Small research groups build table-top arms and need a ready-made robot joint for the shoulder and elbow. They want one cylindrical actuator that holds motor, reduction gear, position sensing and drive electronics, so that an arm is only joints and links. It works indoors, in dry and fairly clean rooms, with its axis level or upright.

The joint must know its output angle within one turn at switch-on. With the power off, people move the arm by hand; nothing has to hold it up then. Joints are chained along the arm, so supply and CAN come in at one plug and pass on at another. The harness has XT30 (2+2) plugs. Laboratory staff must be able to take out the electronics and motor with hand tools. It is a middle-priced product.

| Need | Target or limit |
|---|---|
| Volume | 3,000 a year |
| Torque | 9 N m rated, 27 N m in short peaks |
| Speed at 24 V | 52 rpm unloaded, 36 rpm at rated torque |
| Payload | 3 kg at 300 mm from the axis |
| Supply | 24 V DC, 60 W at rated load |
| Output play | 20 arcmin at most |
| Size without plugs | 65 mm across, 65 mm long at most |
| Mass | 450 g at most |
| Link face | six M3, 6 mm deep, on 27 mm; three 4 mm dowels on 24 mm |
| Front housing face | six M3, 5 mm deep, on 50 mm; two 3 mm dowels on the same circle, 15° from a thread |
| Rear face | four M3 on 38 mm |

The designer's answer:

The payload sets the rated torque: 3 × 9.81 × 0.3 = 8.8 N m with the axis level. With the axis upright, the same 8.8 N m tilts the output instead. The 27 N m peak sizes teeth, pins and housing joints.

**Forty to one in a short can**

A motor that fits this diameter gives less than 1 N m. At 40:1 and an assumed 90 per cent efficiency, it needs 9 / 40 / 0.9 = 0.25 N m rated and 0.75 N m at peak, at up to 2,080 rpm.

One planetary stage can't do it. Its ring needs 39 times the sun's teeth, so a 42 mm ring leaves a 1.1 mm sun. A strain wave gear would have less play, but costs more and is harder to turn backward by hand. I take two planetary stages, 8:1 and then 5:1. The other way round, the 36 mm output ring would leave a sun of 36 / 7 = 5.1 mm: ten badly undercut teeth of module 0.5.

The first stage has 15, 45 and 105 teeth of module 0.4, and the second 18, 27 and 72 of module 0.5. Both sums of sun and ring divide by three, so three planets stand evenly.

At peak each output planet loads its pin with 27 / (3 × 0.01125) = 800 N, which is 400 N at each mesh. The sun's root sees 400 / (7.5 × 0.5 × 0.31) = 345 MPa. Sun and planets are case-hardened 16MnCr5, hobbed. The rings are 42CrMo4 at 30 HRC, broached and not hardened afterwards, because thin rings warp in hardening. Line contact at the pitch point gives some 750 MPa on the output ring's flanks at peak, and twice that at its sun, where both flanks are convex.

The output pins need support at both ends. Held only by 3.2 mm of aluminium, a pin would press on the hole's edge with over 750 MPa, above 7075's yield of some 500. So the flange reaches down in three posts between the planets, and a back plate closes the carrier. The plate's half of the load returns through three dowels: 400 × 11.25 / 14.5 = 310 N each. The plate is 34.8 mm across and passes the 35.15 mm ring gear, so the carrier is closed on the bench.

**Holding the arm**

Two thin ball bearings 5 mm apart would each take 8.8 / 0.005 = 1,760 N from the tilting load. One crossed roller bearing, 35 × 46 × 5 mm, spreads it over a 40.5 mm pitch circle in a length of 5 mm. Cap and output ring gear clamp its outer ring, and a 0.15 mm gap between cap and barrel makes the screws press there. The inner ring's seat is 0.1 mm short, so the retainer always springs on the ring.

No seam inside the housing relies on friction. The output ring's 21.6 N m goes into four 2 mm pins: 21.6 / (4 × 0.023) = 235 N each. Four dog-point screws key the input ring. Three dowels carry all 27 N m from barrel to cap, 340 N each, or 108 MPa in shear; three longer ones do so to motor plate and cover.

**Motor and heat**

An inner rotor loses much of the radius. The stator is 10 mm deep, which would put the air gap at 14.9 mm in the 49.8 mm bore. With the rotor outside it lies at 21.5 mm, and torque goes about with the square, so the inner rotor gives half. I choose 24 slots and 28 poles, with a 43 × 9.8 mm stack.

Twenty turns a tooth would reach about 2,000 rpm, so 50 rpm at the output, not 52. I take nineteen, for an estimated 2,000 × 20 / 19 = 2,105 rpm, 0.095 N m per ampere and 0.7 ohm a phase. At 8 A that would leave hardly any torque margin, so the controller's limit is 8.4 A, which gives 0.8 N m against 0.75 needed. The copper then makes 1.5 × 8.4² × 0.7 = 74 W in 14 g, which warms it by about 14 K a second. At stall one phase can take two thirds of the heat and warm twice as fast. Peaks last seconds, and a thermistor on the winding guards them, but it lags, so their longest time must be worked out. Sheets of 0.2 mm would cut eddy loss to a third, but need 49 instead of 28; I stay with 0.35 mm.

The rotor runs in two 5 × 9 × 3 mm bearings inside the stator's post, preloaded by a wave washer. Their centres are only 4 mm apart. The magnets' middle lies almost over the rear bearing, and three planets centre the sun, so I accept that.

**Reading the output from the back**

Counting motor turns fails at switch-on, since forty of them make one output turn. A sensor at the front needs wires past the gears. Instead a 2 mm shaft, pressed into the flange, runs through both hollow suns to a disc magnet at the rear. A ring magnet on the rotor shaft surrounds it. Both stand 1.6 mm above one round board, which also carries the drive. The transistors lie under a silicone pad against the motor plate.

Two power sockets face opposite ways and are wired in parallel. Six phase leads, two to a phase, pass through a slot in the motor plate and round a loop to a keyed plug. Each way sees 4.2 A at stall against 4.5 A allowed. No cable crosses a moving joint. Above 32 V the controller shorts the winding to absorb what the load returns; the fuse is in the supply.

**Making and building it**

At 3,000 a year I turn and mill the housing from 6061. The bearing and gear seats would need turning even on a casting, and dies would add cost. Flange and back plate are 7075. Laminations are stamped. Bearings, needles, bushes, magnets, screws and sockets are bought.

The output ring goes into the barrel first, then the closed carrier and the cap. The first carrier, input ring and grease baffle follow from the rear, then the finished motor. The sensing shaft goes in from the front; its magnet holder, board and cover close the rear. For service the cover, board and magnet holder come off, then six screws free the motor. The output angle is calibrated again afterwards.

**Check against the brief**

- Rated torque and payload: 9 N m against 8.8 needed, enough for the payload alone if the motor can hold it. The 0.17 N m left carries a 300 mm link of only about 115 g; whether the 3 kg includes links must be asked of the buyer. Continuous heating to be tested.
- Axis upright: the tilt loads the main bearing with 2 × 8.8 / 0.0405 = 435 N, to be checked against its rating.
- Peak torque: met in the output pins, with 800 × 8.6 / 4 / 6.3 = 273 MPa in bending against some 1,500 for hardened steel. At the tooth roots, notch, fatigue and uneven sharing must still be worked out. The motor's torque at 8.4 A, flank wear and peak duration to be tested.
- Unloaded speed: 2,105 / 40 = 52.6 rpm on paper against 52; to be tested. That is about 1 per cent to spare, on an estimate that leaves out drag, so a sample winding must be run before the turns are fixed.
- 36 rpm at rated torque: needs 1,440 rpm, within the winding's estimated reach; to be tested.
- 60 W: 38 W at the motor's shaft and 7 W in the copper, before iron and drive losses; to be tested.
- Play: 12 arcmin from the output planets and 5 from the first stage make 17 at drawn sizes, and 1 more if the input ring slips within its keys. The limit is 20, and 0.01 mm at the output planets adds 3, so tolerances must be worked out; to be tested.
- Size: met, 57 mm across and 56.5 mm long against 65.
- Mass: met on paper. The pieces add up to about 405 g against 450; still to be weighed.
- Interfaces: met in size. The rear face has no dowels, so each M3 sees 27 / (4 × 0.019) = 355 N at peak and may slip in its clearance; the front face suits hard work better. This stays open until the rear has dowels or the buyer agrees to less torque there.
- Chaining and angle at switch-on: met by the two sockets and the output magnet. The 15 A sockets feed six joints at 2.5 A, but not two at their 8 A peak, so peaks must be limited along the chain.
- Moving by hand: to be tested. There is no brake, so a raised arm sinks without power. Safety after a sudden power cut is missed: the arm could come down on a hand, so before release the board must be made to short the winding then, within its peak current, until the arm has sunk slowly to rest. The stored energy for this has to be worked out, and the arm is stiff to move meanwhile. The model doesn't yet have this shorting after a power cut.
- Service: hand tools are enough, but one must be a forked screwdriver, since the disc magnet fills the middle of its holder's slot. Whether the pressed shaft holds while the holder is loosened is to be tested.
- Surroundings: suited to dry rooms only. The socket windows are open, and narrow gaps alone hold the grease, so leakage is to be tested.
- Volume: the processes suit 3,000 a year. Price: not costed.

design.py (build123d, millimetres) builds the pieces and their assembly, and ends with product, the parts list, where each made piece names the folder of its shop programs. Its other words: bodies: what moves as one, the first standing still; joins: how the copies of a body hold; joints: a tree, each at 0 in the pose drawn; flexible: thin and springy; couples: gears, screws, belts and cables; cables: drawn only; order: each copy with the way it comes from, and how far; show: about six seconds of the product at work; planet: wheels on a carrier; part_of: the larger machine; in_place: wound, tied or threaded where it sits; yearly: how many are made in a year; spec: the ratings, loads, sizes and flows of such a product; drives: what moves each axis; tools: tool points with their payload; tolerances: datums, sizes and fits that matter, by piece. Part 1 of 2:

FILE: design.py
"""Robot joint actuator, 57 x 56.5 mm: outer-rotor motor, two planetary stages (8 x 5 = 40:1), two encoders and the servo drive.

It stands on its rear cover with the output flange on top. A turned piece is given by its outside and its inside, each a
list of (diameter, height, chamfer) from its own underside upward.
"""

import math

from build123d import *


# ---- Housing
BODY_D, LENGTH = 57, 56.5
CLAMP = 0.15  # the cap stands so far off the barrel, so that its screws clamp the main bearing's outer ring
NIP = 0.1  # the seat is so much shorter than the inner ring, which is sold up to 0.075 under its width; the retainer springs on the ring, then seats on the flange
COVER_H, PLATE_H, BARREL_H, CAP_H = 6.5, 5, 35 - CLAMP, 8.2
SEAM, EDGE, LEAD = 0.15, 0.2, 0.3  # chamfers: at a seam, on a free edge, into a fit
PRESS, PILOT = 0.02, 0.03  # a shaft is so much over its hole when pressed, and so much under it as a pilot
PIN_PRESS, KNURL = 0.01, 0.08  # the same for a ground pin in a reamed hole, and for the crests of the rotor shaft's knurl
BOND = 0.02  # a seat is so much over what is bonded into it
SLIDE = 0.01  # f6: a journal is so much under a ball bearing's bore that must slide on it
CORNER = 1.7  # inside corners of milled pockets
RIM_PCD = 53  # M2 screws that hold cap and motor plate to the barrel
CAP_SCREWS, PLATE_SCREWS = range(0, 360, 60), range(30, 390, 60)
NOTCH_R, NOTCH_FLARE, NOTCH_DEPTH = 2.35, 7, 3.1
CAP_SCREW_L, PLATE_SCREW_L, LOCK_WASHER_T = 10, 6, 0.5
CAP_SCREW_TAP, PLATE_SCREW_TAP = 5.3, 4.8  # thread depths in the barrel
MOUNT_PCD, MOUNT_TAP, MOUNT_HOLES = 50, 5, range(30, 390, 60)  # housing face: 6 x M3 on PCD 50
MOUNT_DOWEL_D, MOUNT_DOWEL_DEPTH, MOUNT_DOWELS, MOUNT_CSK = 3.03, 5, (75, 255), 3.4  # takes 3 m6 dowels, ISO 8734
DOWEL_D, DOWEL_L, DOWEL_GRIP, DOWEL_ROOM = 2, 6, 3.5, 0.5  # ISO 8734, m6 in H7: so much is pressed in, and its holes are reamed so much deeper
DOWEL_STOP = 1.7  # a dowel's through hole goes on so narrow
CAP_DOWELS = (45, 165, 315)  # carry the torque from the barrel to the cap
REAR_DOWELS, REAR_DOWEL_L, DOWEL_BOSS_D = (115, 245, 340), 12, 4.4  # and through the motor plate to the cover; uneven, so that both fit one way
CAP_OPENING, CAP_LIP = 38.4, 1.2
SIDE_SCREWS, SIDE_SCREW_Z, SIDE_CSK = (-14, 4, 76, 94), 26, 3.6  # M3 set screws whose dogs key the input ring
SIDE_SCREW_L, DOG_D, DOG_L, DOG_SLOT = 4, 2, 1, 2.05  # ISO 4028
MOTOR_BORE, RELIEF_D, LEDGE_BORE, LEDGE_H = 49.8, 54, 41.9, 4.6  # in the barrel
COVER_FLOOR, COVER_BORE, COVER_BOSS_H, COVER_RIB_W = 1.1, 54, 4.6, 6  # inside the cover
TONGUE_ID, TONGUE_H = 44.6, 0.8  # four tongues centre the cover in the motor plate
REAR_PCD, COVER_SCREW_PCD, COVER_RIBS = 38, 50.8, range(45, 405, 90)  # rear face: 4 x M3 on PCD 38
COVER_SCREW_L, COVER_SCREW_HEAD, COVER_CSK = 10, 5, 5.2
PORT_W, PORT_SILL, PORT_X, PORTS = 14.3, 0.8, 12.5, (270, 90)  # windows of the power sockets, and where their beds begin
SERIAL_W, LAMP_W, LATCH_X = 9.2, 3, 24  # window of the set-up socket and the lamps, at +x, open through the floor for a finger on the latch
BOARD_BAY, BOARD_SEAT, WEB_Z, WEB_T = 47, 1.05, 3.05, 1.5  # in the motor plate; the thinnest board still holds its sockets off the rim
SPIGOT_H, ENCODER_BAY = 1, 19
WIRE_SLOT_X, WIRE_SLOT_W, WIRE_SLOT_L = -19.3, 4, 15  # the stator's plugs pass through it
LOOP_X, LOOP_W = -25.3, 13  # room for the loop of their leads

# ---- Output
FLANGE_BORE, FLANGE_EDGE = 9.4, 0.25
OUTPUT_PCD, OUTPUT_TAP, OUTPUT_CSK, OUTPUT_HOLES = 27, 6, 3.5, range(30, 390, 60)  # output face: 6 x M3 on PCD 27
OUTPUT_DOWEL_PCD, OUTPUT_DOWEL_D, OUTPUT_DOWEL_DEPTH = 24, 4.03, 4.5  # takes 4 m6 dowels, ISO 8734
PLANETS, POSTS = (0, 120, 240), (60, 180, 300)  # deep pockets lie over the planets, shallow ones over the posts
LOBE_BASE_R, THREAD_LOBE_R, DOWEL_LOBE_R, LOBE_GAP = 13.4, 2.2, 2.8, 0.1
SHALLOW_DEPTH, DEEP_DEPTH = 1.5, 4.6  # floor of the deep pockets
SHALLOW_POCKET = [(6.4, 2.4, 2), (11.4, 5.3, 2), (12.8, 0, 5)]  # corners of one half: outward, across, radius
DEEP_POCKET = [(6.4, 2.4, 2), (10.2, 4.6, 3), (15, 1.9, 1.7)]
RETAINER_D, RETAINER_H = 37.2, 2.5
RETAINER_PCD, RETAINER_SCREWS = 32, range(75, 435, 90)
RETAINER_CSK, RETAINER_SCREW_HEAD = 4, 3.8
RETAINER_SCREW_L, RETAINER_TAP = 6, 4.3
MAIN_BEARING = (35, 46, 5)  # crossed rollers: bore, outside, width
SHOULDER_D, SHOULDER_H = 37.5, 1.2
POST_D, POST_BORE, PLANET_BAY = 34.4, 12, 15.5
BACK_PLATE_D, BACK_PLATE_T = 34.8, 3  # passes through the ring gear, so the carrier is closed on the bench
POST_PCD, POST_SCREW_L, POST_TAP, POST_CSK, POST_DOWEL_PCD, POST_DOWELS = 26, 8, 5.8, 6.8, 29, (78, 198, 318)

# ---- Gears, 20 degree involute
PRESSURE_ANGLE = 20
IN_MODULE, IN_SUN, IN_PLANET, IN_RING, IN_SHIFT, IN_FACE, IN_BACKLASH = 0.4, 15, 45, 105, 0.3, 4, 0.05  # 8:1
OUT_MODULE, OUT_SUN, OUT_PLANET, OUT_RING, OUT_FACE, OUT_BACKLASH = 0.5, 18, 27, 72, 7.5, 0.03  # 5:1
RING_ADDENDUM = 0.85  # modules: shortened to clear the planets' root fillets
OUT_RING_FACETS = 4  # on each flank of the output ring's broach
IN_BUSH, OUT_NEEDLES = (4, 8, 4), (4, 7, 7)  # bore, outside, width
NEEDLE_PLAY = 0.01  # the planet's bore is G6, and its pin a needle roller to DIN 5402, which is 0.002 under size at most
OUT_PIN_L, OUT_PIN_GRIP, OUT_PIN_SEAT, OUT_PIN_STOP = 13.8, 3.2, 2.3, 3.4  # its holes in flange and back plate end in steps, and go on narrower
WASHER, END_PLAY = (4.05, 8, 0.5), 0.1  # DIN 988
IN_PIN_HEAD_D, IN_PIN_HEAD_T, IN_PIN_END = 6, 0.8, 3  # the shoulder at its end sets the planet's end play
IN_PLANET_HOLE, IN_PLANET_HOLE_PCD = 2.5, 12.2
IN_RING_D, IN_RING_H, IN_SKIRT_ID, IN_SKIRT_H = 49.6, 8.1, 45.2, 3.4
BAFFLE_T, BAFFLE_GAP, BAFFLE_STEP = 0.46, 0.2, 43.4  # a disc in the input ring's skirt keeps the grease out of the motor
OUT_RING_D, OUT_RING_SEAT_H, RING_PINS, RING_PIN_GROOVE = 41, 3, range(15, 375, 90), 2.04
CARRIER_T, CARRIER_HUB_R, CARRIER_ARM_R, CARRIER_NOSE_D, CARRIER_GAP, HEX = 2.4, 6.5, 3.6, 8.6, 0.4, 6
UPPER_SUN_BEARING, LOWER_SUN_BEARING, SUN_FLANGE = (5, 9, 2.5), (7, 11, 2.5), (12.2, 0.6)  # MR95; MF117 and its flange
SUN_BORE, SUN_STEP = 2.4, 0.2  # the lower bearing locates the output sun, which floats by SUN_STEP in the upper one

# ---- Motor: 24 slots, 28 poles
STATOR_D, STATOR_BORE, SLOTS, LAMINATION_T, LAMINATIONS = 43, 23, 24, 0.35, 28
STATOR_FLAT, STATOR_PLAY = 11, 0.1  # a flat in the bore stacks the sheets in line and turns the leads to their slot
YOKE_R, TOOTH_W, TOOTH_END_R, SHOE_R, SLOT_OPENING, SLOT_CORNER = 13, 2, 20.45, 20.9, 1.4, 0.3
COIL_FROM, COIL_TO, END_TURN = 13.4, 20.1, 1.5  # 19 turns of 0.375 wire a tooth, 8 coils a phase, in star: 0.7 ohm, 0.095 N m / A, 2,105 rpm at 24 V
POLES, AIR_GAP, MAGNET_T, MAGNET_L, MAGNET_ARC = 28, 0.3, 1.4, 10, 10.4
IRON_D, IRON_SEAT_D, IRON_SEAT_H = 48.8, 47.2, 1.3
HUB_D, HUB_CUP_D, HUB_CUP_H, HUB_CUP_EDGE, HUB_T, HUB_HOLE, HUB_HOLE_PCD = 44.4, 42, 2.1, 0.8, 1, 8, 28
HUB_BOSS_D, HUB_BOSS_FOOT, HUB_BORE = 9, 0.6, 5.1
ROTOR_BEARING, ROTOR_FLANGE, ROTOR_SPAN = (5, 9, 3), (10.2, 0.6), 4  # MF95ZZ, shielded
SHIM_D, SHIM_T, WAVE_H, CIRCLIP_T, GROOVE_D, GROOVE_W = 7, 0.3, 0.6, 0.6, 4.8, 0.7  # the wave washer sets the preload; groove to DIN 471
WAVE_T, WAVE_FREE = 0.08, 0.95  # its strip and free height: it still presses when shim, bearing flanges and circlip are under size

# ---- Encoders and drive
SENSING_D, SENSING_HEAD_D, SENSING_HEAD_T, SENSING_THREAD, SENSING_CONE = 2, 4, 0.8, 1.6, 0.35
SENSING_PRESS = 0.025  # H7/u6: its short seat in the flange alone keeps the output's zero
GUIDE_BUSH, GUIDE_SUNK = (2, 3.5, 3), 0.5  # in the rotor shaft's end; it carries the sensing shaft
# The ring has 7 pole pairs, whose fields cancel on the axis at any height; it gives the rotor's chip 45 to 60 mT, and one period spans two of the motor's.
# The disc gives the middle chip 65 mT; the 4 mT that it adds at the rotor's chip follow the output angle and are calibrated out.
RING_MAGNET, DISC_MAGNET, ROTOR_SENSOR_R, MAGNET_GAP = (8, 13, 2.5), (3, 1), 6.8, 1.6  # both stand so far above the board
ROTOR_HOLDER_D, ROTOR_HOLDER_BORE, ROTOR_HOLDER_SOCKET, ROTOR_HOLDER_WEB, ROTOR_HOLDER_NECK = 9.2, 6.4, 1.7, 0.8, 4
OUTPUT_HOLDER_D, OUTPUT_HOLDER_BODY, OUTPUT_HOLDER_STEM, OUTPUT_HOLDER_H = 5.4, 2.4, 3, 3.8
HOLDER_RELIEF, HOLDER_SLOT = (1.7, 0.5), (1.3, 0.8)  # for the thread's run-out, and for a screwdriver: width, depth
BOARD_D, BOARD_T, BOARD_PCD, BOARD_SCREWS, BOARD_BOSS_D, BOARD_SCREW_L = 46.4, 1.2, 40, (33, 147, 213, 327), 4.8, 4
TAB_X, TAB_W, EAR_R, BOARD_PLAY = 27.2, 8.6, 1.9, 0.4  # a tab carries the set-up socket, and ears take the power sockets' anchors
PAD_X, PAD_W, PAD_L, PAD_T, PAD_CORNER = -13, 7.4, 14, 1.5, 1  # thermal pad, drawn free: the six transistors squeeze it to 1.1
# Small sockets: place of the mouth; depth, width, height, wall
SERIAL_X, SERIAL_SOCKET = 26.5, (4.2, 7, 4.25, 0.6)  # JST GH, 3 ways; its plug stands out of the rim
STATOR_SOCKET_X, STATOR_SOCKET = -14.9, (7.5, 16, 2, 0.25)  # Pico-Lock 2.0, 6 ways
NTC_SOCKET_AT, NTC_SOCKET, PLUG_OUT = (-2.6, -3.7), (4.25, 4, 2.9, 0.5), 1  # JST SH, 2 ways, mouth toward +y
STATOR_LEADS = {"U": (-5, -3), "V": (-1, 1), "W": (3, 5)}  # two ways a phase, across the plug
LEAD_X, LEAD_BEND, NTC_X, NTC_LEADS = -18.1, 3, -19.7, {0: -0.5, 2: 0.5}  # the thermistor's pair: y at the bead, and place across its plug

# ---- Power and CAN socket: AMASS XT30PW (2+2), mouth toward -y
SOCKET_FACE, SOCKET_W, SOCKET_H, SOCKET_L, SOCKET_WALL, SOCKET_CAVITY = 26.8, 14, 5.25, 12.6, 0.55, 7
POWER_PINS, POWER_PIN_D, POWER_LEG_D, POWER_LEG_Y = (-0.55, 4.45), 1.8, 1.5, 14.2
SIGNAL_X, SIGNAL_PIN_D, SIGNAL_LEGS_Y = -4.85, 0.6, (13.5, 15.5)
ANCHORS, ANCHOR_Y, ANCHOR_D = (-5.5, 5.5), 4.2, 0.8  # two soldered legs take the plug's force
POWER_HOLE, SIGNAL_HOLE, ANCHOR_HOLE, LEG_L = 1.8, 0.9, 1, 2

# ---- Threads: pitch, clearance hole
PITCH = {1.6: 0.35, 2: 0.4, 2.5: 0.45, 3: 0.5}
CLEAR = {2: 2.2, 2.5: 2.7, 3: 3.2}

# ---- Sizes that follow
IN_CENTRES, OUT_CENTRES = IN_MODULE * (IN_SUN + IN_PLANET) / 2, OUT_MODULE * (OUT_SUN + OUT_PLANET) / 2
IN_RATIO, OUT_RATIO = 1 + IN_RING / IN_SUN, 1 + OUT_RING / OUT_SUN
IN_SUN_D, IN_PLANET_D = IN_MODULE * (IN_SUN + 2 + 2 * IN_SHIFT), IN_MODULE * (IN_PLANET + 2 - 2 * IN_SHIFT)
OUT_SUN_D, OUT_PLANET_D = OUT_MODULE * (OUT_SUN + 2), OUT_MODULE * (OUT_PLANET + 2)
IN_RING_BORE, OUT_RING_BORE = IN_MODULE * (IN_RING - 2 * RING_ADDENDUM - 2 * IN_SHIFT), OUT_MODULE * (OUT_RING - 2 * RING_ADDENDUM)
WASHER_T = WASHER[2]
IN_BAY_H, OUT_BAY_H = IN_FACE + WASHER_T + END_PLAY, OUT_FACE + 2 * WASHER_T + END_PLAY
STACK = LAMINATIONS * LAMINATION_T
IRON_BORE = STATOR_D + 2 * (AIR_GAP + MAGNET_T)

# ---- Heights of the undersides above the rear face
PLATE_Z = COVER_H
BOARD_Z = PLATE_Z + BOARD_SEAT - BOARD_T
BARREL_Z = PLATE_Z + PLATE_H
CAP_Z = BARREL_Z + BARREL_H + CLAMP
RETAINER_Z = CAP_Z + CAP_H - CAP_LIP
MAIN_BEARING_Z = RETAINER_Z - MAIN_BEARING[2]
FLANGE_Z = MAIN_BEARING_Z - SHOULDER_H - OUT_BAY_H
OUT_RING_Z = FLANGE_Z + WASHER_T
BACK_PLATE_Z = FLANGE_Z - BACK_PLATE_T
CARRIER_Z = BACK_PLATE_Z - CARRIER_GAP - CARRIER_T
IN_BAY_Z = CARRIER_Z - IN_BAY_H
HUB_TOP = IN_BAY_Z - 0.3
IN_RING_Z = HUB_TOP - IN_SKIRT_H
STATOR_Z = BARREL_Z + END_TURN
IRON_Z = STATOR_Z + (STACK - MAGNET_L) / 2
HUB_Z = IRON_Z + MAGNET_L
HUB_H = HUB_TOP - HUB_Z
UPPER_BEARING_Z = HUB_Z + HUB_BOSS_FOOT - SHIM_T - ROTOR_BEARING[2]
LOWER_BEARING_Z = UPPER_BEARING_Z - ROTOR_SPAN
CIRCLIP_Z = LOWER_BEARING_Z - WAVE_H - CIRCLIP_T
SHAFT_Z = CIRCLIP_Z - 0.2 - ROTOR_HOLDER_SOCKET
MAGNET_Z = BOARD_Z + BOARD_T + MAGNET_GAP
SENSING_Z = MAGNET_Z + DISC_MAGNET[1] + 0.3
SENSING_L = LENGTH - DEEP_DEPTH + SENSING_HEAD_T - SENSING_Z
OUT_PIN_OUT = OUT_PIN_L - OUT_PIN_GRIP - OUT_BAY_H  # pins and dowels reach so far into the back plate
REAR_DOWEL_OUT = (REAR_DOWEL_L - PLATE_H) / 2

# ---- Turned shapes: (outside, inside)
COVER = ([(BODY_D, 0, EDGE), (BODY_D, COVER_H, SEAM), (BOARD_BAY - 2 * PILOT, COVER_H), (BOARD_BAY - 2 * PILOT, COVER_H + TONGUE_H, LEAD)],
         [(0, 0), (0, COVER_BOSS_H), (TONGUE_ID, COVER_BOSS_H), (TONGUE_ID, COVER_H + TONGUE_H)])

POST_FOOT_D, POST_FOOT, POST_TOP = 25, STATOR_Z - PLATE_Z, STATOR_Z + STACK - PLATE_Z
BEARING_SEAT = (LOWER_BEARING_Z + ROTOR_FLANGE[1] - PLATE_Z, UPPER_BEARING_Z + ROTOR_BEARING[2] - ROTOR_FLANGE[1] - PLATE_Z)
POST_FLAT = STATOR_FLAT - STATOR_PLAY / 2
BAY_STEP_D = BOARD_PCD - BOARD_BOSS_D - 1.2
PLATE = ([(BODY_D, 0, SEAM), (BODY_D, PLATE_H, SEAM), (MOTOR_BORE - PILOT, PLATE_H), (MOTOR_BORE - PILOT, PLATE_H + SPIGOT_H, LEAD),
          (POST_FOOT_D, PLATE_H + SPIGOT_H), (POST_FOOT_D, POST_FOOT), (STATOR_BORE - STATOR_PLAY, POST_FOOT), (STATOR_BORE - STATOR_PLAY, POST_TOP, LEAD)],
         [(BOARD_BAY, 0, LEAD), (BOARD_BAY, BOARD_SEAT), (BAY_STEP_D, BOARD_SEAT), (BAY_STEP_D, WEB_Z), (ENCODER_BAY, WEB_Z),
          (ENCODER_BAY, BEARING_SEAT[0]), (ROTOR_BEARING[1] + BOND, BEARING_SEAT[0], EDGE), (ROTOR_BEARING[1] + BOND, BEARING_SEAT[1], EDGE),
          (ROTOR_FLANGE[0] + 1, BEARING_SEAT[1]), (ROTOR_FLANGE[0] + 1, POST_TOP)])

IN_RING_STOP, OUT_RING_STOP = IN_RING_Z + IN_RING_H - BARREL_Z, CAP_Z - OUT_RING_SEAT_H - BARREL_Z
RELIEFS = [(7, 11.5), (IN_RING_STOP + 1.2, OUT_RING_STOP - LEDGE_H - 0.3)]  # between the screw holes, to save weight
BARREL = ([(BODY_D, 0, SEAM), (BODY_D, BARREL_H, SEAM)],
          [(MOTOR_BORE, 0, LEAD), (MOTOR_BORE, IN_RING_Z - BARREL_Z - 0.5), (IN_RING_D, IN_RING_Z - BARREL_Z), (IN_RING_D, IN_RING_STOP),
           (IN_RING_D - 1.6, IN_RING_STOP), (IN_RING_D - 1.6, OUT_RING_STOP - LEDGE_H), (LEDGE_BORE, OUT_RING_STOP - LEDGE_H),
           (LEDGE_BORE, OUT_RING_STOP, LEAD), (MAIN_BEARING[1], OUT_RING_STOP), (MAIN_BEARING[1], BARREL_H, LEAD)])

RACE_GAP_D = 42  # what clamps the outer ring stays outside this
CAP = ([(BODY_D, 0, SEAM), (BODY_D, CAP_H, EDGE)],
       [(MAIN_BEARING[1], 0, LEAD), (MAIN_BEARING[1], CAP_H - CAP_LIP), (RACE_GAP_D, CAP_H - CAP_LIP), (RACE_GAP_D, CAP_H - CAP_LIP + 0.3),
        (CAP_OPENING, CAP_H - CAP_LIP + 0.3), (CAP_OPENING, CAP_H, SEAM)])

FLANGE_H, LOBE_FOOT = LENGTH - FLANGE_Z, RETAINER_Z - NIP - FLANGE_Z
SUN_SEAT_TOP = OUT_BAY_H + UPPER_SUN_BEARING[2]
FLANGE = ([(POST_D, 0, EDGE), (POST_D, OUT_BAY_H), (SHOULDER_D, OUT_BAY_H, EDGE), (SHOULDER_D, OUT_BAY_H + SHOULDER_H),
           (MAIN_BEARING[0] + 0.01, OUT_BAY_H + SHOULDER_H), (MAIN_BEARING[0] + 0.01, LOBE_FOOT, LEAD)],
          [(POST_BORE, 0), (POST_BORE, OUT_BAY_H), (UPPER_SUN_BEARING[1] + BOND, OUT_BAY_H, EDGE), (UPPER_SUN_BEARING[1] + BOND, SUN_SEAT_TOP),
           (7.6, SUN_SEAT_TOP), (7.6, SUN_SEAT_TOP + 0.3), (SENSING_D, SUN_SEAT_TOP + 0.3), (SENSING_D, FLANGE_H - DEEP_DEPTH, EDGE),
           (FLANGE_BORE, FLANGE_H - DEEP_DEPTH), (FLANGE_BORE, LOBE_FOOT)])

RETAINER = ([(RETAINER_D, 0, SEAM), (RETAINER_D, RETAINER_H, SEAM)], [(25, 0), (25, RETAINER_H)])

SUN_FLANGE_SEAT = BACK_PLATE_T - LOWER_SUN_BEARING[2] + SUN_FLANGE[1]
BACK_PLATE = ([(BACK_PLATE_D, 0, EDGE), (BACK_PLATE_D, BACK_PLATE_T, EDGE)],
              [(SUN_FLANGE[0] + 0.4, 0, LEAD), (SUN_FLANGE[0] + 0.4, SUN_FLANGE_SEAT), (LOWER_SUN_BEARING[1] + BOND, SUN_FLANGE_SEAT, EDGE),
               (LOWER_SUN_BEARING[1] + BOND, BACK_PLATE_T)])

OUT_RING_H, OUT_RING_FACE = MAIN_BEARING_Z - OUT_RING_Z, OUT_FACE + END_PLAY
OUT_RING_SEAT = CAP_Z - OUT_RING_SEAT_H - OUT_RING_Z  # from here up it fits the barrel and centres the cap
OUTPUT_RING = ([(OUT_RING_D, 0, LEAD), (OUT_RING_D, OUT_RING_SEAT, 0.6), (MAIN_BEARING[1] - PILOT, OUT_RING_SEAT, LEAD), (MAIN_BEARING[1] - PILOT, OUT_RING_H, LEAD)],
               [(OUT_RING_BORE, 0, EDGE), (OUT_RING_BORE, OUT_RING_FACE, EDGE), (RACE_GAP_D, OUT_RING_FACE, 0.8), (RACE_GAP_D, OUT_RING_H)])
BAFFLE_SEAT = SIDE_SCREW_Z + DOG_SLOT / 2 - IN_RING_Z  # also the roof of the dogs' slots
BAFFLE_D, BAFFLE_BORE = IN_SKIRT_ID - 0.1, HUB_BOSS_D + 2 * BAFFLE_GAP
INPUT_RING = ([(IN_RING_D - PILOT, 0, EDGE), (IN_RING_D - PILOT, IN_RING_H, LEAD)],
              [(IN_SKIRT_ID, 0, EDGE), (IN_SKIRT_ID, BAFFLE_SEAT), (BAFFLE_STEP, BAFFLE_SEAT), (BAFFLE_STEP, IN_SKIRT_H), (IN_RING_BORE, IN_SKIRT_H, EDGE),
               (IN_RING_BORE, IN_RING_H)])
OUT_PLANET_BORE = OUT_NEEDLES[1] + NEEDLE_PLAY
OUTPUT_PLANET = ([(OUT_PLANET_D, 0, EDGE), (OUT_PLANET_D, OUT_FACE, EDGE)], [(OUT_PLANET_BORE, 0, 0.1), (OUT_PLANET_BORE, OUT_FACE, 0.1)])
INPUT_PLANET = ([(IN_PLANET_D, 0, EDGE), (IN_PLANET_D, IN_FACE, EDGE)], [(IN_BUSH[1], 0, LEAD), (IN_BUSH[1], IN_FACE, LEAD)])

# The hob can't run out beside the carrier, so the output sun is a piece of its own with a hexagon
SUN_FOOT = FLANGE_Z - CARRIER_Z
HEX_L = SUN_FOOT - LOWER_SUN_BEARING[2]
SUN_TOP = SUN_FOOT + OUT_BAY_H
OUT_SUN_H, SUN_JOURNAL = SUN_TOP + UPPER_SUN_BEARING[2], UPPER_SUN_BEARING[0] - SLIDE
OUTPUT_SUN = ([(LOWER_SUN_BEARING[0], 0, LEAD), (LOWER_SUN_BEARING[0], SUN_FOOT), (7.7, SUN_FOOT), (7.7, SUN_FOOT + SUN_STEP),
               (OUT_SUN_D, SUN_FOOT + SUN_STEP, EDGE), (OUT_SUN_D, SUN_TOP - SUN_STEP, EDGE),
               (SUN_JOURNAL, SUN_TOP - SUN_STEP), (SUN_JOURNAL, OUT_SUN_H, EDGE)], [(SUN_BORE, 0), (SUN_BORE, OUT_SUN_H)])

IN_TRACK_D, IN_PIN_SHOULDER = IN_BUSH[0] - PILOT, IN_PIN_HEAD_T + IN_BAY_H
IN_PIN_L = IN_PIN_SHOULDER + CARRIER_T
INPUT_PIN = ([(IN_PIN_HEAD_D, 0, EDGE), (IN_PIN_HEAD_D, IN_PIN_HEAD_T), (IN_TRACK_D, IN_PIN_HEAD_T), (IN_TRACK_D, IN_PIN_SHOULDER),
              (IN_PIN_END, IN_PIN_SHOULDER), (IN_PIN_END, IN_PIN_L, LEAD)], [(0, 0), (0, IN_PIN_L)])

GUIDE_DEPTH, ROTOR_JOURNAL = GUIDE_SUNK + GUIDE_BUSH[2], ROTOR_BEARING[0] - SLIDE
SHAFT_L, SHAFT_SEAT, SHAFT_SUN = CARRIER_Z - 0.3 - SHAFT_Z, HUB_Z + HUB_BOSS_FOOT - SHAFT_Z, HUB_Z + HUB_H - SHAFT_Z
ROTOR_SHAFT = ([(ROTOR_JOURNAL, 0, EDGE), (ROTOR_JOURNAL, SHAFT_SEAT + 0.1), (HUB_BORE + KNURL, SHAFT_SEAT + 0.4), (HUB_BORE + KNURL, SHAFT_SUN),
                (IN_SUN_D, SHAFT_SUN), (IN_SUN_D, SHAFT_L, EDGE)],
               [(GUIDE_BUSH[1], 0, SEAM), (GUIDE_BUSH[1], GUIDE_DEPTH), (SUN_BORE, GUIDE_DEPTH), (SUN_BORE, SHAFT_L)])
HUB = ([(IRON_SEAT_D - BOND, 0, EDGE), (IRON_SEAT_D - BOND, IRON_SEAT_H), (HUB_D, IRON_SEAT_H), (HUB_D, HUB_CUP_H + HUB_T, LEAD),
        (HUB_BOSS_D, HUB_CUP_H + HUB_T), (HUB_BOSS_D, HUB_H, EDGE)],
       [(HUB_CUP_D, 0, HUB_CUP_EDGE), (HUB_CUP_D, HUB_CUP_H), (HUB_BOSS_D, HUB_CUP_H), (HUB_BOSS_D, HUB_BOSS_FOOT), (HUB_BORE, HUB_BOSS_FOOT),
        (HUB_BORE, HUB_H, EDGE)])
IRON = ([(IRON_D, 0, EDGE), (IRON_D, MAGNET_L + IRON_SEAT_H, SEAM)],
        [(IRON_BORE, 0), (IRON_BORE, MAGNET_L), (IRON_SEAT_D, MAGNET_L), (IRON_SEAT_D, MAGNET_L + IRON_SEAT_H, SEAM)])

# The sensing shaft is pressed into the flange up to its head, and the disc magnet's holder is screwed up to its cone.
SENSING_SHANK, SENSING_SEAT_D = SENSING_D - PILOT, SENSING_D + SENSING_PRESS
SENSING_NECK = MAGNET_Z + OUTPUT_HOLDER_H - SENSING_Z - SENSING_CONE * (HOLDER_RELIEF[0] - SENSING_THREAD) / (SENSING_SHANK - SENSING_THREAD)
SENSING_SEAT = (FLANGE_Z + SUN_SEAT_TOP - SENSING_Z, SENSING_L - SENSING_HEAD_T)
SENSING_SHAFT = ([(SENSING_THREAD, 0, SEAM), (SENSING_THREAD, SENSING_NECK), (SENSING_SHANK, SENSING_NECK + SENSING_CONE), (SENSING_SHANK, SENSING_SEAT[0] - LEAD),
                  (SENSING_SEAT_D, SENSING_SEAT[0]), (SENSING_SEAT_D, SENSING_SEAT[1], SEAM), (SENSING_HEAD_D, SENSING_SEAT[1], EDGE), (SENSING_HEAD_D, SENSING_L, EDGE)],
                 [(0, 0), (0, SENSING_L)])
HOLDER_WEB = (SHAFT_Z - ROTOR_HOLDER_WEB - MAGNET_Z, SHAFT_Z - MAGNET_Z)
ROTOR_HOLDER_H = HOLDER_WEB[1] + ROTOR_HOLDER_SOCKET
ROTOR_HOLDER = ([(RING_MAGNET[0] - 0.1, 0, EDGE), (RING_MAGNET[0] - 0.1, RING_MAGNET[2]), (ROTOR_HOLDER_D, RING_MAGNET[2]), (ROTOR_HOLDER_D, ROTOR_HOLDER_H, EDGE)],
                [(ROTOR_HOLDER_BORE, 0), (ROTOR_HOLDER_BORE, HOLDER_WEB[0]), (ROTOR_HOLDER_NECK, HOLDER_WEB[0]), (ROTOR_HOLDER_NECK, HOLDER_WEB[1]),
                 (ROTOR_BEARING[0] + BOND, HOLDER_WEB[1]), (ROTOR_BEARING[0] + BOND, ROTOR_HOLDER_H, EDGE)])
HOLDER_THREAD = (DISC_MAGNET[1], OUTPUT_HOLDER_H - HOLDER_RELIEF[1])
OUTPUT_HOLDER = ([(OUTPUT_HOLDER_D, 0, SEAM), (OUTPUT_HOLDER_D, OUTPUT_HOLDER_BODY, LEAD), (OUTPUT_HOLDER_STEM, OUTPUT_HOLDER_BODY), (OUTPUT_HOLDER_STEM, OUTPUT_HOLDER_H, EDGE)],
                 [(DISC_MAGNET[0] + 0.1, 0), (DISC_MAGNET[0] + 0.1, HOLDER_THREAD[0]), (SENSING_THREAD, HOLDER_THREAD[0]), (SENSING_THREAD, HOLDER_THREAD[1]),
                  (HOLDER_RELIEF[0], HOLDER_THREAD[1]), (HOLDER_RELIEF[0], OUTPUT_HOLDER_H)])

ON_FLOOR = (Align.CENTER, Align.CENTER, Align.MIN)
HANGING = (Align.CENTER, Align.CENTER, Align.MAX)
FLIP = Rot(180, 0, 0)


# ---- Sketches and features that several pieces share

def polar(radius, angle):
    return radius * math.cos(math.radians(angle)), radius * math.sin(math.radians(angle))


def around(diameter, angles, z=0):
    """Places on a circle, each with its x pointing outward."""
    return [Rot(0, 0, angle) * Pos(diameter / 2, 0, z) for angle in angles]


def radial(radius, angles, z):
    """Places on a circle, each with its z pointing outward."""
    return [place * Rot(0, 90, 0) for place in around(2 * radius, angles, z)]


def contours(outside, inside):
    """The outside and the inside of a turned shape as (radius, height), with the chamfers drawn out."""
    corners = [*outside, *inside[::-1]]
    points = [Vector(c[0] / 2, c[1]) for c in corners]
    drawn = []
    for k, (corner, p) in enumerate(zip(corners, points)):
        beside = (points[k - 1], points[(k + 1) % len(points)])
        drawn.append([p + (q - p).normalized() * corner[2] for q in beside] if len(corner) > 2 else [p])
    outer, inner = ([(p.X, p.Y) for some in part for p in some] for part in (drawn[:len(outside)], drawn[len(outside):]))
    return outer, inner[::-1]


def section(outside, inside):
    outer, inner = contours(outside, inside)
    with BuildSketch(Plane.XZ) as half:
        Polygon(*outer, *inner[::-1], align=None)
    return half.sketch


def rounded(corners):
    """A face through corners (x, y, radius)."""
    with BuildSketch() as face:
        Polygon(*[c[:2] for c in corners], align=None)
        for x, y, radius in corners:
            if radius:
                fillet(face.vertices().sort_by_distance((x, y, 0))[0], radius)
    return face.sketch


def both_halves(half):
    """Corners of an outline that is symmetric about x, counter-clockwise."""
    return [*[(x, -y, r) for x, y, r in half], *[c for c in half[::-1] if c[1]]]


def tap_drill_depth(thread, depth):
    return depth + 1.5 * PITCH[thread] + 0.05


def blind_hole(d, depth, mouth=0):
    """A hole below z = 0 that is reamed to depth and drilled 0.5 deeper, with the drill's point and a countersink at its mouth."""
    drilled = depth + 0.5
    top = [(d, (d - mouth) / 2), (mouth, 0)] if mouth else [(d, 0)]
    with BuildPart(mode=Mode.PRIVATE) as hole:
        revolve(section([(0.02, -drilled - 0.3 * d), (d, -drilled), *top], [(0, -drilled - 0.3 * d), (0, 0)]), Axis.Z)
    return hole.part


def dowel_hole(fit, engaged):
    """For so much of a dowel's length; fit is what the hole has over the dowel."""
    return blind_hole(DOWEL_D + fit, engaged + DOWEL_ROOM, DOWEL_D + 2 * SEAM)


def stepped_hole(d, depth, drill, length, mouth=0):
    """A hole below z = 0 that is drilled through and reamed only to depth, so that its pin can't walk out."""
    top = [(d, (d - mouth) / 2), (mouth, 0)] if mouth else [(d, 0)]
    with BuildPart(mode=Mode.PRIVATE) as hole:
        revolve(section([(drill, -length), (drill, -depth), (d, -depth), *top], [(0, -length), (0, 0)]), Axis.Z)
    return hole.part


def tapped_hole(thread, depth, mouth=0):
    """A blind thread below z = 0, its tap drill below it and a countersink at its mouth."""
    core, drilled = thread - PITCH[thread], tap_drill_depth(thread, depth)
    top = [(thread, (thread - mouth) / 2), (mouth, 0)] if mouth else [(thread, 0)]
    with BuildPart(mode=Mode.PRIVATE) as hole:
        revolve(section([(0.02, -drilled - 0.3 * core), (core, -drilled), (core, -depth), (thread, -depth), *top],
                        [(0, -drilled - 0.3 * core), (0, 0)]), Axis.Z)
    return hole.part


def flank(module, teeth, shift, backlash, root, tip, steps=4):
    """One flank of the tooth that stands on +x, from root to tip, as (radius, degrees)."""
    alpha = math.radians(PRESSURE_ANGLE)
    base = module * teeth / 2 * math.cos(alpha)
    half = (math.pi / 2 + 2 * shift * math.tan(alpha) - backlash / module) / teeth + math.tan(alpha) - alpha
    first, last = (math.sqrt(max((r / base) ** 2 - 1, 0)) for r in (root, tip))
    rolls = [first + (last - first) * k / steps for k in range(steps + 1)]
    return [(base * math.hypot(1, t), math.degrees(half - t + math.atan(t))) for t in rolls]


def toothed(module, teeth, shift=0, backlash=0, dedendum=1.25, addendum=1.1):
    """The outline of a spur gear; the turned blank trims its tips."""
    root, tip = module * (teeth / 2 + shift - dedendum), module * (teeth / 2 + shift + addendum)
    side = flank(module, teeth, shift, backlash, root, tip)
    (foot, wide), (_, narrow), step = side[0], side[-1], 360 / teeth
    edges = []
    for at in (k * step for k in range(teeth)):
        for way in (-1, 1):
            edges.append(Edge.make_spline([polar(r, at + way * a) for r, a in side]))
            if foot > root + 0.001:
                edges.append(Edge.make_line(polar(root, at + way * wide), polar(foot, at + way * wide)))
        edges.append(Edge.make_line(polar(tip, at - narrow), polar(tip, at + narrow)))
        edges.append(Edge.make_line(polar(root, at + wide), polar(root, at + step - wide)))
    return Face(Wire(edges))


def ring_broach(module, teeth, shift=0, facets=2):
    """Corners of the broach that cuts the gaps of an internal gear; a gap lies on +x."""
    side = flank(module, teeth, shift, 0, module * (teeth / 2 + shift - 1), module * (teeth / 2 + shift + 1.25), steps=facets)
    gap = [*[(r, -a) for r, a in side], *side[::-1]]
    return [polar(r, 360 / teeth * k + a) for k in range(teeth) for r, a in gap]


def notch():
    """The recess for a screw head in the rim, open toward +x."""
    x, y = polar(NOTCH_R, 90 + NOTCH_FLARE)
    reach, rise = polar(4, NOTCH_FLARE)
    with BuildSketch() as recess:
        with BuildLine():
            ThreePointArc((x, y), (-NOTCH_R, 0), (x, -y))
            Polyline((x, -y), (x + reach, -y - rise), (x + reach, y + rise), (x, y))
        make_face()
    return recess.sketch


def lobes(gap=0):
    """The outline of the output face, grown by gap."""
    with BuildSketch() as outline:
        Circle(LOBE_BASE_R + gap)
        with Locations(around(OUTPUT_PCD, OUTPUT_HOLES)):
            Circle(THREAD_LOBE_R + gap)
        with Locations(around(OUTPUT_DOWEL_PCD, POSTS)):
            Circle(DOWEL_LOBE_R + gap)
        fillet([v for v in outline.vertices() if abs(math.hypot(v.X, v.Y) - LOBE_BASE_R - gap) < 0.01 and abs(v.Y) > 0.01], CORNER - gap)
    return outline.sketch


def bay(diameter, boss_pcd, boss_d, angles):
    """A round pocket with bosses that reach in from its wall."""
    with BuildSketch() as pocket:
        Circle(diameter / 2)
        with Locations(around(boss_pcd + diameter / 2, angles)):
            SlotCenterToCenter(diameter / 2, boss_d, mode=Mode.SUBTRACT)
        fillet([v for v in pocket.vertices() if math.hypot(v.X, v.Y) > diameter / 2 - 0.01 and abs(v.Y) > 0.01], CORNER)
    return pocket.sketch


def cover_hollow():
    with BuildSketch() as hollow:
        add(bay(COVER_BORE, REAR_PCD, COVER_RIB_W, COVER_RIBS))
        with Locations(around(RIM_PCD, REAR_DOWELS)):
            Circle(DOWEL_BOSS_D / 2, mode=Mode.SUBTRACT)
        fillet([v for v in hollow.vertices() if math.hypot(v.X, v.Y) > COVER_BORE / 2 - 0.01
                and any(math.dist((v.X, v.Y), polar(RIM_PCD / 2, angle)) < DOWEL_BOSS_D / 2 + 0.01 for angle in REAR_DOWELS)], CORNER)
    return hollow.sketch


def window(x0, x1, y0, y1, corner=CORNER):
    """A pocket or tab with round corners."""
    return rounded([(x0, y0, corner), (x1, y0, corner), (x1, y1, corner), (x0, y1, corner)])


def port_bed():
    return window(PORT_X, BODY_D / 2 + CORNER + 0.5, -PORT_W / 2, PORT_W / 2)


def serial_window():
    return window(LATCH_X, BODY_D / 2 + CORNER + 0.5, -SERIAL_W / 2, SERIAL_W / 2 + LAMP_W)


def rim_pockets():
    """In the motor plate: for the board's tab, and for the loop of the stator's leads."""
    return [window(BOARD_BAY / 2 - 3, TAB_X + BOARD_PLAY, -TAB_W / 2 - BOARD_PLAY, TAB_W / 2 + BOARD_PLAY), window(LOOP_X, WIRE_SLOT_X, -LOOP_W / 2, LOOP_W / 2)]


def carrier_outline():
    with BuildSketch() as star:
        Circle(CARRIER_HUB_R)
        with Locations(around(IN_CENTRES, PLANETS)):
            SlotCenterToCenter(IN_CENTRES, 2 * CARRIER_ARM_R)
        fillet([v for v in star.vertices() if math.hypot(v.X, v.Y) < CARRIER_HUB_R + 0.01], 3.5)
    return star.sketch


def slot_corners():
    """Corners of the stator slot on +x, out to beyond the rim."""
    sides = [(Rot(0, 0, 180 / SLOTS) * Pos(r, -TOOTH_W / 2)).position for r in (YOKE_R, TOOTH_END_R)]
    return both_halves([*[(p.X, p.Y, SLOT_CORNER) for p in sides], (SHOE_R, SLOT_OPENING / 2, 0), (STATOR_D / 2 + 0.5, SLOT_OPENING / 2, 0)])


SLOT_ANGLES = [(k + 0.5) * 360 / SLOTS for k in range(SLOTS)]
SOCKETS = [Rot(0, 0, angle + 90) * Pos(0, -SOCKET_FACE) for angle in PORTS]
SOCKET_LEGS = [*[(x, POWER_LEG_Y, POWER_HOLE) for x in POWER_PINS], *[(SIGNAL_X, y, SIGNAL_HOLE) for y in SIGNAL_LEGS_Y],
               *[(x, ANCHOR_Y, ANCHOR_HOLE) for x in ANCHORS]]
EARS = [socket * Pos(x, ANCHOR_Y) for socket in SOCKETS for x in ANCHORS]


def board_outline():
    with BuildSketch() as outline:
        Circle(BOARD_D / 2)
        with Locations(EARS):
            Circle(EAR_R)
        add(window(0, TAB_X, -TAB_W / 2, TAB_W / 2, 1.2))
        fillet([v for v in outline.vertices() if abs(math.hypot(v.X, v.Y) - BOARD_D / 2) < 0.01 and abs(v.Y) > 0.01], 0.5)
        with Locations(around(TONGUE_ID + 3.6, COVER_RIBS)):
            RectangleRounded(4, COVER_RIB_W + 1.2, 0.6, mode=Mode.SUBTRACT)  # clear of the cover's tongues
        add(window(-BOARD_D, WIRE_SLOT_X + WIRE_SLOT_W / 2, -WIRE_SLOT_L / 2, WIRE_SLOT_L / 2, 1), mode=Mode.SUBTRACT)  # way for the stator's plugs and leads
    return outline.sketch


# ---- Housing

def make_rear_cover():
    with BuildPart() as cover:
        revolve(section(*COVER), Axis.Z)
        with BuildSketch(Plane.XY.offset(COVER_FLOOR)):
            add(cover_hollow())
        extrude(amount=COVER_H + TONGUE_H, mode=Mode.SUBTRACT)
        with BuildSketch(Plane.XY.offset(PORT_SILL)):
            with Locations(around(0, PORTS)):
                add(port_bed())
        extrude(amount=COVER_H, mode=Mode.SUBTRACT)
        extrude(serial_window(), COVER_H, mode=Mode.SUBTRACT)
        with Locations(around(RIM_PCD, REAR_DOWELS, COVER_H)):
            add(dowel_hole(PILOT, REAR_DOWEL_OUT), mode=Mode.SUBTRACT)
        with Locations(around(REAR_PCD, COVER_RIBS)):
            Hole(3 / 2)
        with Locations([place * FLIP for place in around(COVER_SCREW_PCD, COVER_RIBS)]):
            CounterSinkHole(CLEAR[2.5] / 2, COVER_CSK / 2, counter_sink_angle=90)
    return cover.part

def make_motor_plate():
    with BuildPart() as plate:
        revolve(section(*PLATE), Axis.Z)
        with BuildSketch():
            add(bay(BOARD_BAY, BOARD_PCD, BOARD_BOSS_D, BOARD_SCREWS))
            add(rim_pockets())
            with Locations(EARS):
                Circle(EAR_R + BOARD_PLAY)
        extrude(amount=WEB_Z, mode=Mode.SUBTRACT)
        with Locations((POST_FLAT, 0, POST_FOOT)):
            Box(STATOR_BORE, STATOR_BORE, STACK, align=(Align.MIN, Align.CENTER, Align.MIN), mode=Mode.SUBTRACT)
        with BuildSketch(Plane.XY.offset(WEB_Z + WEB_T)):  # room for the end turns
            Circle(BOARD_BAY / 2)
            Circle(POST_FOOT_D / 2, mode=Mode.SUBTRACT)
        extrude(amount=PLATE_H, mode=Mode.SUBTRACT)
        with BuildSketch():
            with Locations((WIRE_SLOT_X, 0)):
                SlotOverall(WIRE_SLOT_L, WIRE_SLOT_W, rotation=90)
        extrude(amount=PLATE_H, mode=Mode.SUBTRACT)
        with BuildSketch():
            with Locations(around(RIM_PCD, PLATE_SCREWS)):
                add(notch())
        extrude(amount=NOTCH_DEPTH, mode=Mode.SUBTRACT)
        with Locations(around(RIM_PCD, PLATE_SCREWS)):
            Hole(CLEAR[2] / 2)
        with Locations([place * FLIP for place in around(RIM_PCD, REAR_DOWELS)]):
            CounterSinkHole(DOWEL_D / 2, DOWEL_D / 2 + SEAM, counter_sink_angle=90)
        with Locations(around(COVER_SCREW_PCD, COVER_RIBS)):
            Hole(2.5 / 2)
        with Locations(around(BOARD_PCD, BOARD_SCREWS)):
            Hole(2 / 2)
    return plate.part


def make_barrel():
    with BuildPart() as barrel:
        revolve(section(*BARREL), Axis.Z)
        for low, high in RELIEFS:
            with Locations((0, 0, low)):
                Cylinder(RELIEF_D / 2, high - low, align=ON_FLOOR, mode=Mode.SUBTRACT)
        with Locations(around(RIM_PCD, CAP_SCREWS, BARREL_H)):
            add(tapped_hole(2, CAP_SCREW_TAP), mode=Mode.SUBTRACT)
        with Locations([place * FLIP for place in around(RIM_PCD, PLATE_SCREWS)]):
            add(tapped_hole(2, PLATE_SCREW_TAP), mode=Mode.SUBTRACT)
        with Locations(around(RIM_PCD, CAP_DOWELS, BARREL_H)):
            add(dowel_hole(0, DOWEL_GRIP), mode=Mode.SUBTRACT)
        with Locations([place * FLIP for place in around(RIM_PCD, REAR_DOWELS)]):
            add(dowel_hole(PILOT, REAR_DOWEL_OUT), mode=Mode.SUBTRACT)
        with Locations(around(MAIN_BEARING[1], RING_PINS, OUT_RING_STOP)):  # the ring pins stand in the ledge, half in the wall
            Cylinder(RING_PIN_GROOVE / 2, OUT_RING_SEAT_H, align=ON_FLOOR, mode=Mode.SUBTRACT)
            add(stepped_hole(DOWEL_D, DOWEL_GRIP + DOWEL_ROOM, DOWEL_STOP, LEDGE_H), mode=Mode.SUBTRACT)
        with Locations(radial(BODY_D / 2, SIDE_SCREWS, SIDE_SCREW_Z - BARREL_Z)):
            CounterSinkHole(3 / 2, SIDE_CSK / 2, depth=5, counter_sink_angle=90)
    return barrel.part


def make_front_cap():
    with BuildPart() as cap:
        revolve(section(*CAP), Axis.Z)
        with BuildSketch(Plane.XY.offset(CAP_H)):
            with Locations(around(RIM_PCD, CAP_SCREWS)):
                add(notch())
        extrude(amount=-NOTCH_DEPTH, mode=Mode.SUBTRACT)
        with Locations(around(RIM_PCD, CAP_SCREWS)):
            Hole(CLEAR[2] / 2)
        with Locations(around(MOUNT_PCD, MOUNT_HOLES, CAP_H)):
            add(tapped_hole(3, MOUNT_TAP, MOUNT_CSK), mode=Mode.SUBTRACT)
        with Locations(around(MOUNT_PCD, MOUNT_DOWELS, CAP_H)):
            add(blind_hole(MOUNT_DOWEL_D, MOUNT_DOWEL_DEPTH, MOUNT_CSK), mode=Mode.SUBTRACT)
        with Locations([place * FLIP for place in around(RIM_PCD, CAP_DOWELS)]):
            add(dowel_hole(PILOT, DOWEL_L - DOWEL_GRIP), mode=Mode.SUBTRACT)
    return cap.part


# ---- Output stage

def make_output_flange():
    """Also the carrier of the output planets: three posts reach down between them."""
    with BuildPart() as flange:
        revolve(section(*FLANGE), Axis.Z)
        with BuildSketch(Plane.XY.offset(LOBE_FOOT)):
            add(lobes())
            Circle(FLANGE_BORE / 2, mode=Mode.SUBTRACT)
        extrude(amount=FLANGE_H - LOBE_FOOT)
        chamfer(flange.faces().sort_by(Axis.Z)[-1].edges(), FLANGE_EDGE)
        for half, depth, angles in ((SHALLOW_POCKET, SHALLOW_DEPTH, POSTS), (DEEP_POCKET, DEEP_DEPTH, PLANETS)):
            with Locations(around(0, angles, FLANGE_H)):
                add(chamfered_pocket(rounded(both_halves(half)), depth), mode=Mode.SUBTRACT)
        with Locations(around(OUTPUT_DOWEL_PCD, POSTS, FLANGE_H)):
            add(blind_hole(OUTPUT_DOWEL_D, SHALLOW_DEPTH + OUTPUT_DOWEL_DEPTH), mode=Mode.SUBTRACT)
        with Locations(around(OUTPUT_PCD, OUTPUT_HOLES, FLANGE_H)):
            add(tapped_hole(3, OUTPUT_TAP, OUTPUT_CSK), mode=Mode.SUBTRACT)
        with Locations(around(RETAINER_PCD, RETAINER_SCREWS, LOBE_FOOT)):
            add(tapped_hole(2, RETAINER_TAP), mode=Mode.SUBTRACT)
        with BuildSketch():
            with Locations(around(2 * OUT_CENTRES + PLANET_BAY, PLANETS)):
                SlotCenterToCenter(PLANET_BAY, PLANET_BAY)
        extrude(amount=OUT_BAY_H, mode=Mode.SUBTRACT)
        with Locations([place * FLIP for place in around(2 * OUT_CENTRES, PLANETS, OUT_BAY_H)]):
            add(stepped_hole(OUT_NEEDLES[0] - PIN_PRESS, OUT_PIN_GRIP, OUT_PIN_STOP, FLANGE_H - OUT_BAY_H, OUT_NEEDLES[0] + 2 * SEAM), mode=Mode.SUBTRACT)
        with Locations([place * FLIP for place in around(POST_DOWEL_PCD, POST_DOWELS)]):
            add(dowel_hole(0, DOWEL_L - OUT_PIN_OUT), mode=Mode.SUBTRACT)
        with Locations([place * FLIP for place in around(POST_PCD, POSTS)]):
            add(tapped_hole(3, POST_TAP), mode=Mode.SUBTRACT)
    return flange.part


def chamfered_pocket(outline, depth):
    """The room of a pocket below z = 0 whose edge is chamfered."""
    with BuildPart(mode=Mode.PRIVATE) as room:
        Box(2 * BODY_D, 2 * BODY_D, depth, align=HANGING)
        extrude(outline, -depth, mode=Mode.SUBTRACT)
        chamfer(room.faces().sort_by(Axis.Z)[-1].inner_wires()[0].edges(), FLANGE_EDGE)
    with BuildPart(mode=Mode.PRIVATE) as pocket:
        Box(BODY_D, BODY_D, depth, align=HANGING)
        add(room.part, mode=Mode.SUBTRACT)
    return pocket.part


def make_retainer():
    with BuildPart() as retainer:
        revolve(section(*RETAINER), Axis.Z)
        extrude(lobes(LOBE_GAP), RETAINER_H, mode=Mode.SUBTRACT)
        chamfer(retainer.faces().sort_by(Axis.Z)[-1].inner_wires()[0].edges(), SEAM)
        with Locations(around(RETAINER_PCD, RETAINER_SCREWS, RETAINER_H)):
            CounterSinkHole(CLEAR[2] / 2, RETAINER_CSK / 2, counter_sink_angle=90)
    return retainer.part


def make_back_plate():
    with BuildPart() as plate:
        revolve(section(*BACK_PLATE), Axis.Z)
        with Locations(around(2 * OUT_CENTRES, PLANETS, BACK_PLATE_T)):
            add(stepped_hole(OUT_NEEDLES[0] + PIN_PRESS, OUT_PIN_SEAT, OUT_PIN_STOP, BACK_PLATE_T, OUT_NEEDLES[0] + 2 * LEAD), mode=Mode.SUBTRACT)
        with Locations(around(POST_DOWEL_PCD, POST_DOWELS, BACK_PLATE_T)):
            add(stepped_hole(DOWEL_D + 2 * PIN_PRESS, OUT_PIN_SEAT, DOWEL_STOP, BACK_PLATE_T, DOWEL_D + 2 * SEAM), mode=Mode.SUBTRACT)
        with Locations([place * FLIP for place in around(POST_PCD, POSTS)]):
            CounterSinkHole(CLEAR[3] / 2, POST_CSK / 2, counter_sink_angle=90)
    return plate.part


def make_output_ring():
    with BuildPart() as ring:
        revolve(section(*OUTPUT_RING), Axis.Z)
        with BuildSketch():
            Polygon(*ring_broach(OUT_MODULE, OUT_RING, facets=OUT_RING_FACETS), align=None)
        extrude(amount=OUT_RING_H, mode=Mode.SUBTRACT)
        with Locations(around(MAIN_BEARING[1], RING_PINS)):
            Hole(RING_PIN_GROOVE / 2)
    return ring.part


def make_output_planet():
    with BuildPart() as planet:
        revolve(section(*OUTPUT_PLANET), Axis.Z)
        extrude(toothed(OUT_MODULE, OUT_PLANET, backlash=OUT_BACKLASH), OUT_FACE, dir=(0, 0, 1), mode=Mode.INTERSECT)
    return planet.part


def make_output_sun():
    with BuildPart() as sun:
        revolve(section(*OUTPUT_SUN), Axis.Z)
        extrude(toothed(OUT_MODULE, OUT_SUN), OUT_SUN_H, dir=(0, 0, 1), mode=Mode.INTERSECT)
        with BuildSketch():
            Circle(OUT_SUN_D / 2)
            RegularPolygon((HEX + PRESS) / 2, 6, major_radius=False, mode=Mode.SUBTRACT)
        extrude(amount=HEX_L, mode=Mode.SUBTRACT)
    return sun.part


# ---- Input stage

def make_first_carrier():
    with BuildPart() as carrier:
        extrude(carrier_outline(), CARRIER_T)
        Cylinder(CARRIER_NOSE_D / 2, HEX_L, align=ON_FLOOR)  # bears on the inner ring of the sun's lower bearing
        with BuildSketch():
            RegularPolygon(HEX / 2, 6, major_radius=False)
        extrude(amount=HEX_L, mode=Mode.SUBTRACT)
        with Locations([place * FLIP for place in around(2 * IN_CENTRES, PLANETS)]):
            CounterSinkHole((IN_PIN_END - PRESS) / 2, IN_PIN_END / 2 + SEAM, counter_sink_angle=90)
    return carrier.part


def make_input_ring():
    with BuildPart() as ring:
        revolve(section(*INPUT_RING), Axis.Z)
        with BuildSketch():
            Polygon(*ring_broach(IN_MODULE, IN_RING, -IN_SHIFT), align=None)
        extrude(amount=IN_RING_H, mode=Mode.SUBTRACT)
        with Locations(around(IN_RING_D, SIDE_SCREWS)):
            Box(IN_RING_D - BAFFLE_STEP, DOG_SLOT, BAFFLE_SEAT, align=ON_FLOOR, mode=Mode.SUBTRACT)
    return ring.part


def make_baffle():
    with BuildPart() as baffle:
        Cylinder(BAFFLE_D / 2, BAFFLE_T, align=ON_FLOOR)
        Hole(BAFFLE_BORE / 2)
    return baffle.part


def make_input_planet():
    with BuildPart() as planet:
        revolve(section(*INPUT_PLANET), Axis.Z)
        extrude(toothed(IN_MODULE, IN_PLANET, -IN_SHIFT, IN_BACKLASH), IN_FACE, dir=(0, 0, 1), mode=Mode.INTERSECT)
        with PolarLocations(IN_PLANET_HOLE_PCD / 2, 6):
            Hole(IN_PLANET_HOLE / 2)
    return planet.part


def make_input_pin():
    with BuildPart() as pin:
        revolve(section(*INPUT_PIN), Axis.Z)
    return pin.part


# ---- Motor

def make_rotor_shaft():
    """The input sun is cut on its end. The hub's seat is knurled, and drawn plain"""
    with BuildPart() as shaft:
        revolve(section(*ROTOR_SHAFT), Axis.Z)
        extrude(toothed(IN_MODULE, IN_SUN, IN_SHIFT), SHAFT_L, dir=(0, 0, 1), mode=Mode.INTERSECT)
        with BuildSketch(Plane.XY.offset(CIRCLIP_Z - SHAFT_Z)):
            Circle(IN_SUN_D / 2)
            Circle(GROOVE_D / 2, mode=Mode.SUBTRACT)
        extrude(amount=GROOVE_W, mode=Mode.SUBTRACT)
    return shaft.part


def make_rotor_hub():
    with BuildPart() as hub:
        revolve(section(*HUB), Axis.Z)
        with PolarLocations(HUB_HOLE_PCD / 2, 6):
            Hole(HUB_HOLE / 2)
    return hub.part


def make_back_iron():
    with BuildPart() as iron:
        revolve(section(*IRON), Axis.Z)
    return iron.part


def make_rotor_magnet():
    with BuildPart() as magnet:
        with BuildSketch(Plane.XZ):
            with Locations((IRON_BORE / 2, 0)):
                Rectangle(MAGNET_T, MAGNET_L, align=(Align.MAX, Align.MIN))
        revolve(axis=Axis.Z, revolution_arc=MAGNET_ARC)
    return magnet.part


def make_lamination():
    slot = rounded(slot_corners())
    with BuildPart() as lamination:
        with BuildSketch():
            Circle(STATOR_D / 2)
            Circle(STATOR_BORE / 2, mode=Mode.SUBTRACT)
            with Locations((STATOR_FLAT, 0)):
                Rectangle(YOKE_R - STATOR_FLAT, STATOR_BORE / 2, align=(Align.MIN, Align.CENTER))
            with Locations(around(0, SLOT_ANGLES)):
                add(slot, mode=Mode.SUBTRACT)
        extrude(amount=LAMINATION_T)
    return lamination.part


def make_winding():
    """24 coils, each drawn as one block with its slot liner, and the ring of wires that links them under the stack"""
    with BuildPart(mode=Mode.PRIVATE) as coil:
        for r in (COIL_FROM, COIL_TO):
            with BuildSketch(Plane.YZ.offset(r)):
                with Locations((0, STACK / 2)):
                    RectangleRounded(2 * r * math.tan(math.pi / SLOTS) - 0.2, STACK + 2 * END_TURN, 1.2)
        loft(ruled=True)
        Box(STATOR_D, TOOTH_W, STACK, align=ON_FLOOR, mode=Mode.SUBTRACT)
    with BuildPart() as winding:
        with PolarLocations(0, SLOTS):
            add(coil.part)
        with BuildSketch(Plane.XY.offset(-0.9)):
            Circle(COIL_FROM + 0.4)
            Circle(COIL_FROM - 0.6, mode=Mode.SUBTRACT)
        extrude(amount=0.7)
    return winding.part


# ---- Encoders and drive

def make_sensing_shaft():
    with BuildPart() as shaft:
        revolve(section(*SENSING_SHAFT), Axis.Z)
    return shaft.part


def make_rotor_magnet_holder():
    with BuildPart() as holder:
        revolve(section(*ROTOR_HOLDER), Axis.Z)
    return holder.part


def make_output_magnet_holder():
    with BuildPart() as holder:
        revolve(section(*OUTPUT_HOLDER), Axis.Z)
        Box(OUTPUT_HOLDER_D, *HOLDER_SLOT, align=ON_FLOOR, mode=Mode.SUBTRACT)
    return holder.part


def make_driver_board():
    with BuildPart() as board:
        extrude(board_outline(), BOARD_T)
        with Locations(around(BOARD_PCD, BOARD_SCREWS)):
            Hole(CLEAR[2] / 2)
        for x, y, d in SOCKET_LEGS:
            with Locations([socket * Pos(x, y) for socket in SOCKETS]):
                Hole(d / 2)
    return board.part


def make_thermal_pad():
    with BuildPart() as pad:
        with BuildSketch():
            RectangleRounded(PAD_W, PAD_L, PAD_CORNER)
        extrude(amount=PAD_T)
    return pad.part


# ---- Bought parts

def make_ring(bore, outside, width, edge=0):
    """A shim, washer, bush or magnet."""
    with BuildPart() as ring:
        Cylinder(outside / 2, width, align=ON_FLOOR)
        if bore:
            Hole(bore / 2)
        if edge:
            chamfer(ring.edges().filter_by(GeomType.CIRCLE), edge)
    return ring.part


def make_bush(bore, outside, width):
    """It is sold oversize for an H7 seat."""
    return make_ring(bore, outside + PRESS, width, SEAM)


def make_bearing_inner(bore, outside, width):
    """The inner ring of a ball bearing, with the balls drawn as one ridge"""
    land, track = bore + 0.3 * (outside - bore), bore + 0.66 * (outside - bore)
    with BuildPart() as ring:
        revolve(section([(land, 0), (land, 0.25 * width), (track, 0.25 * width), (track, 0.75 * width), (land, 0.75 * width), (land, width)],
                        [(bore, 0, SEAM), (bore, width, SEAM)]), Axis.Z)
    return ring.part
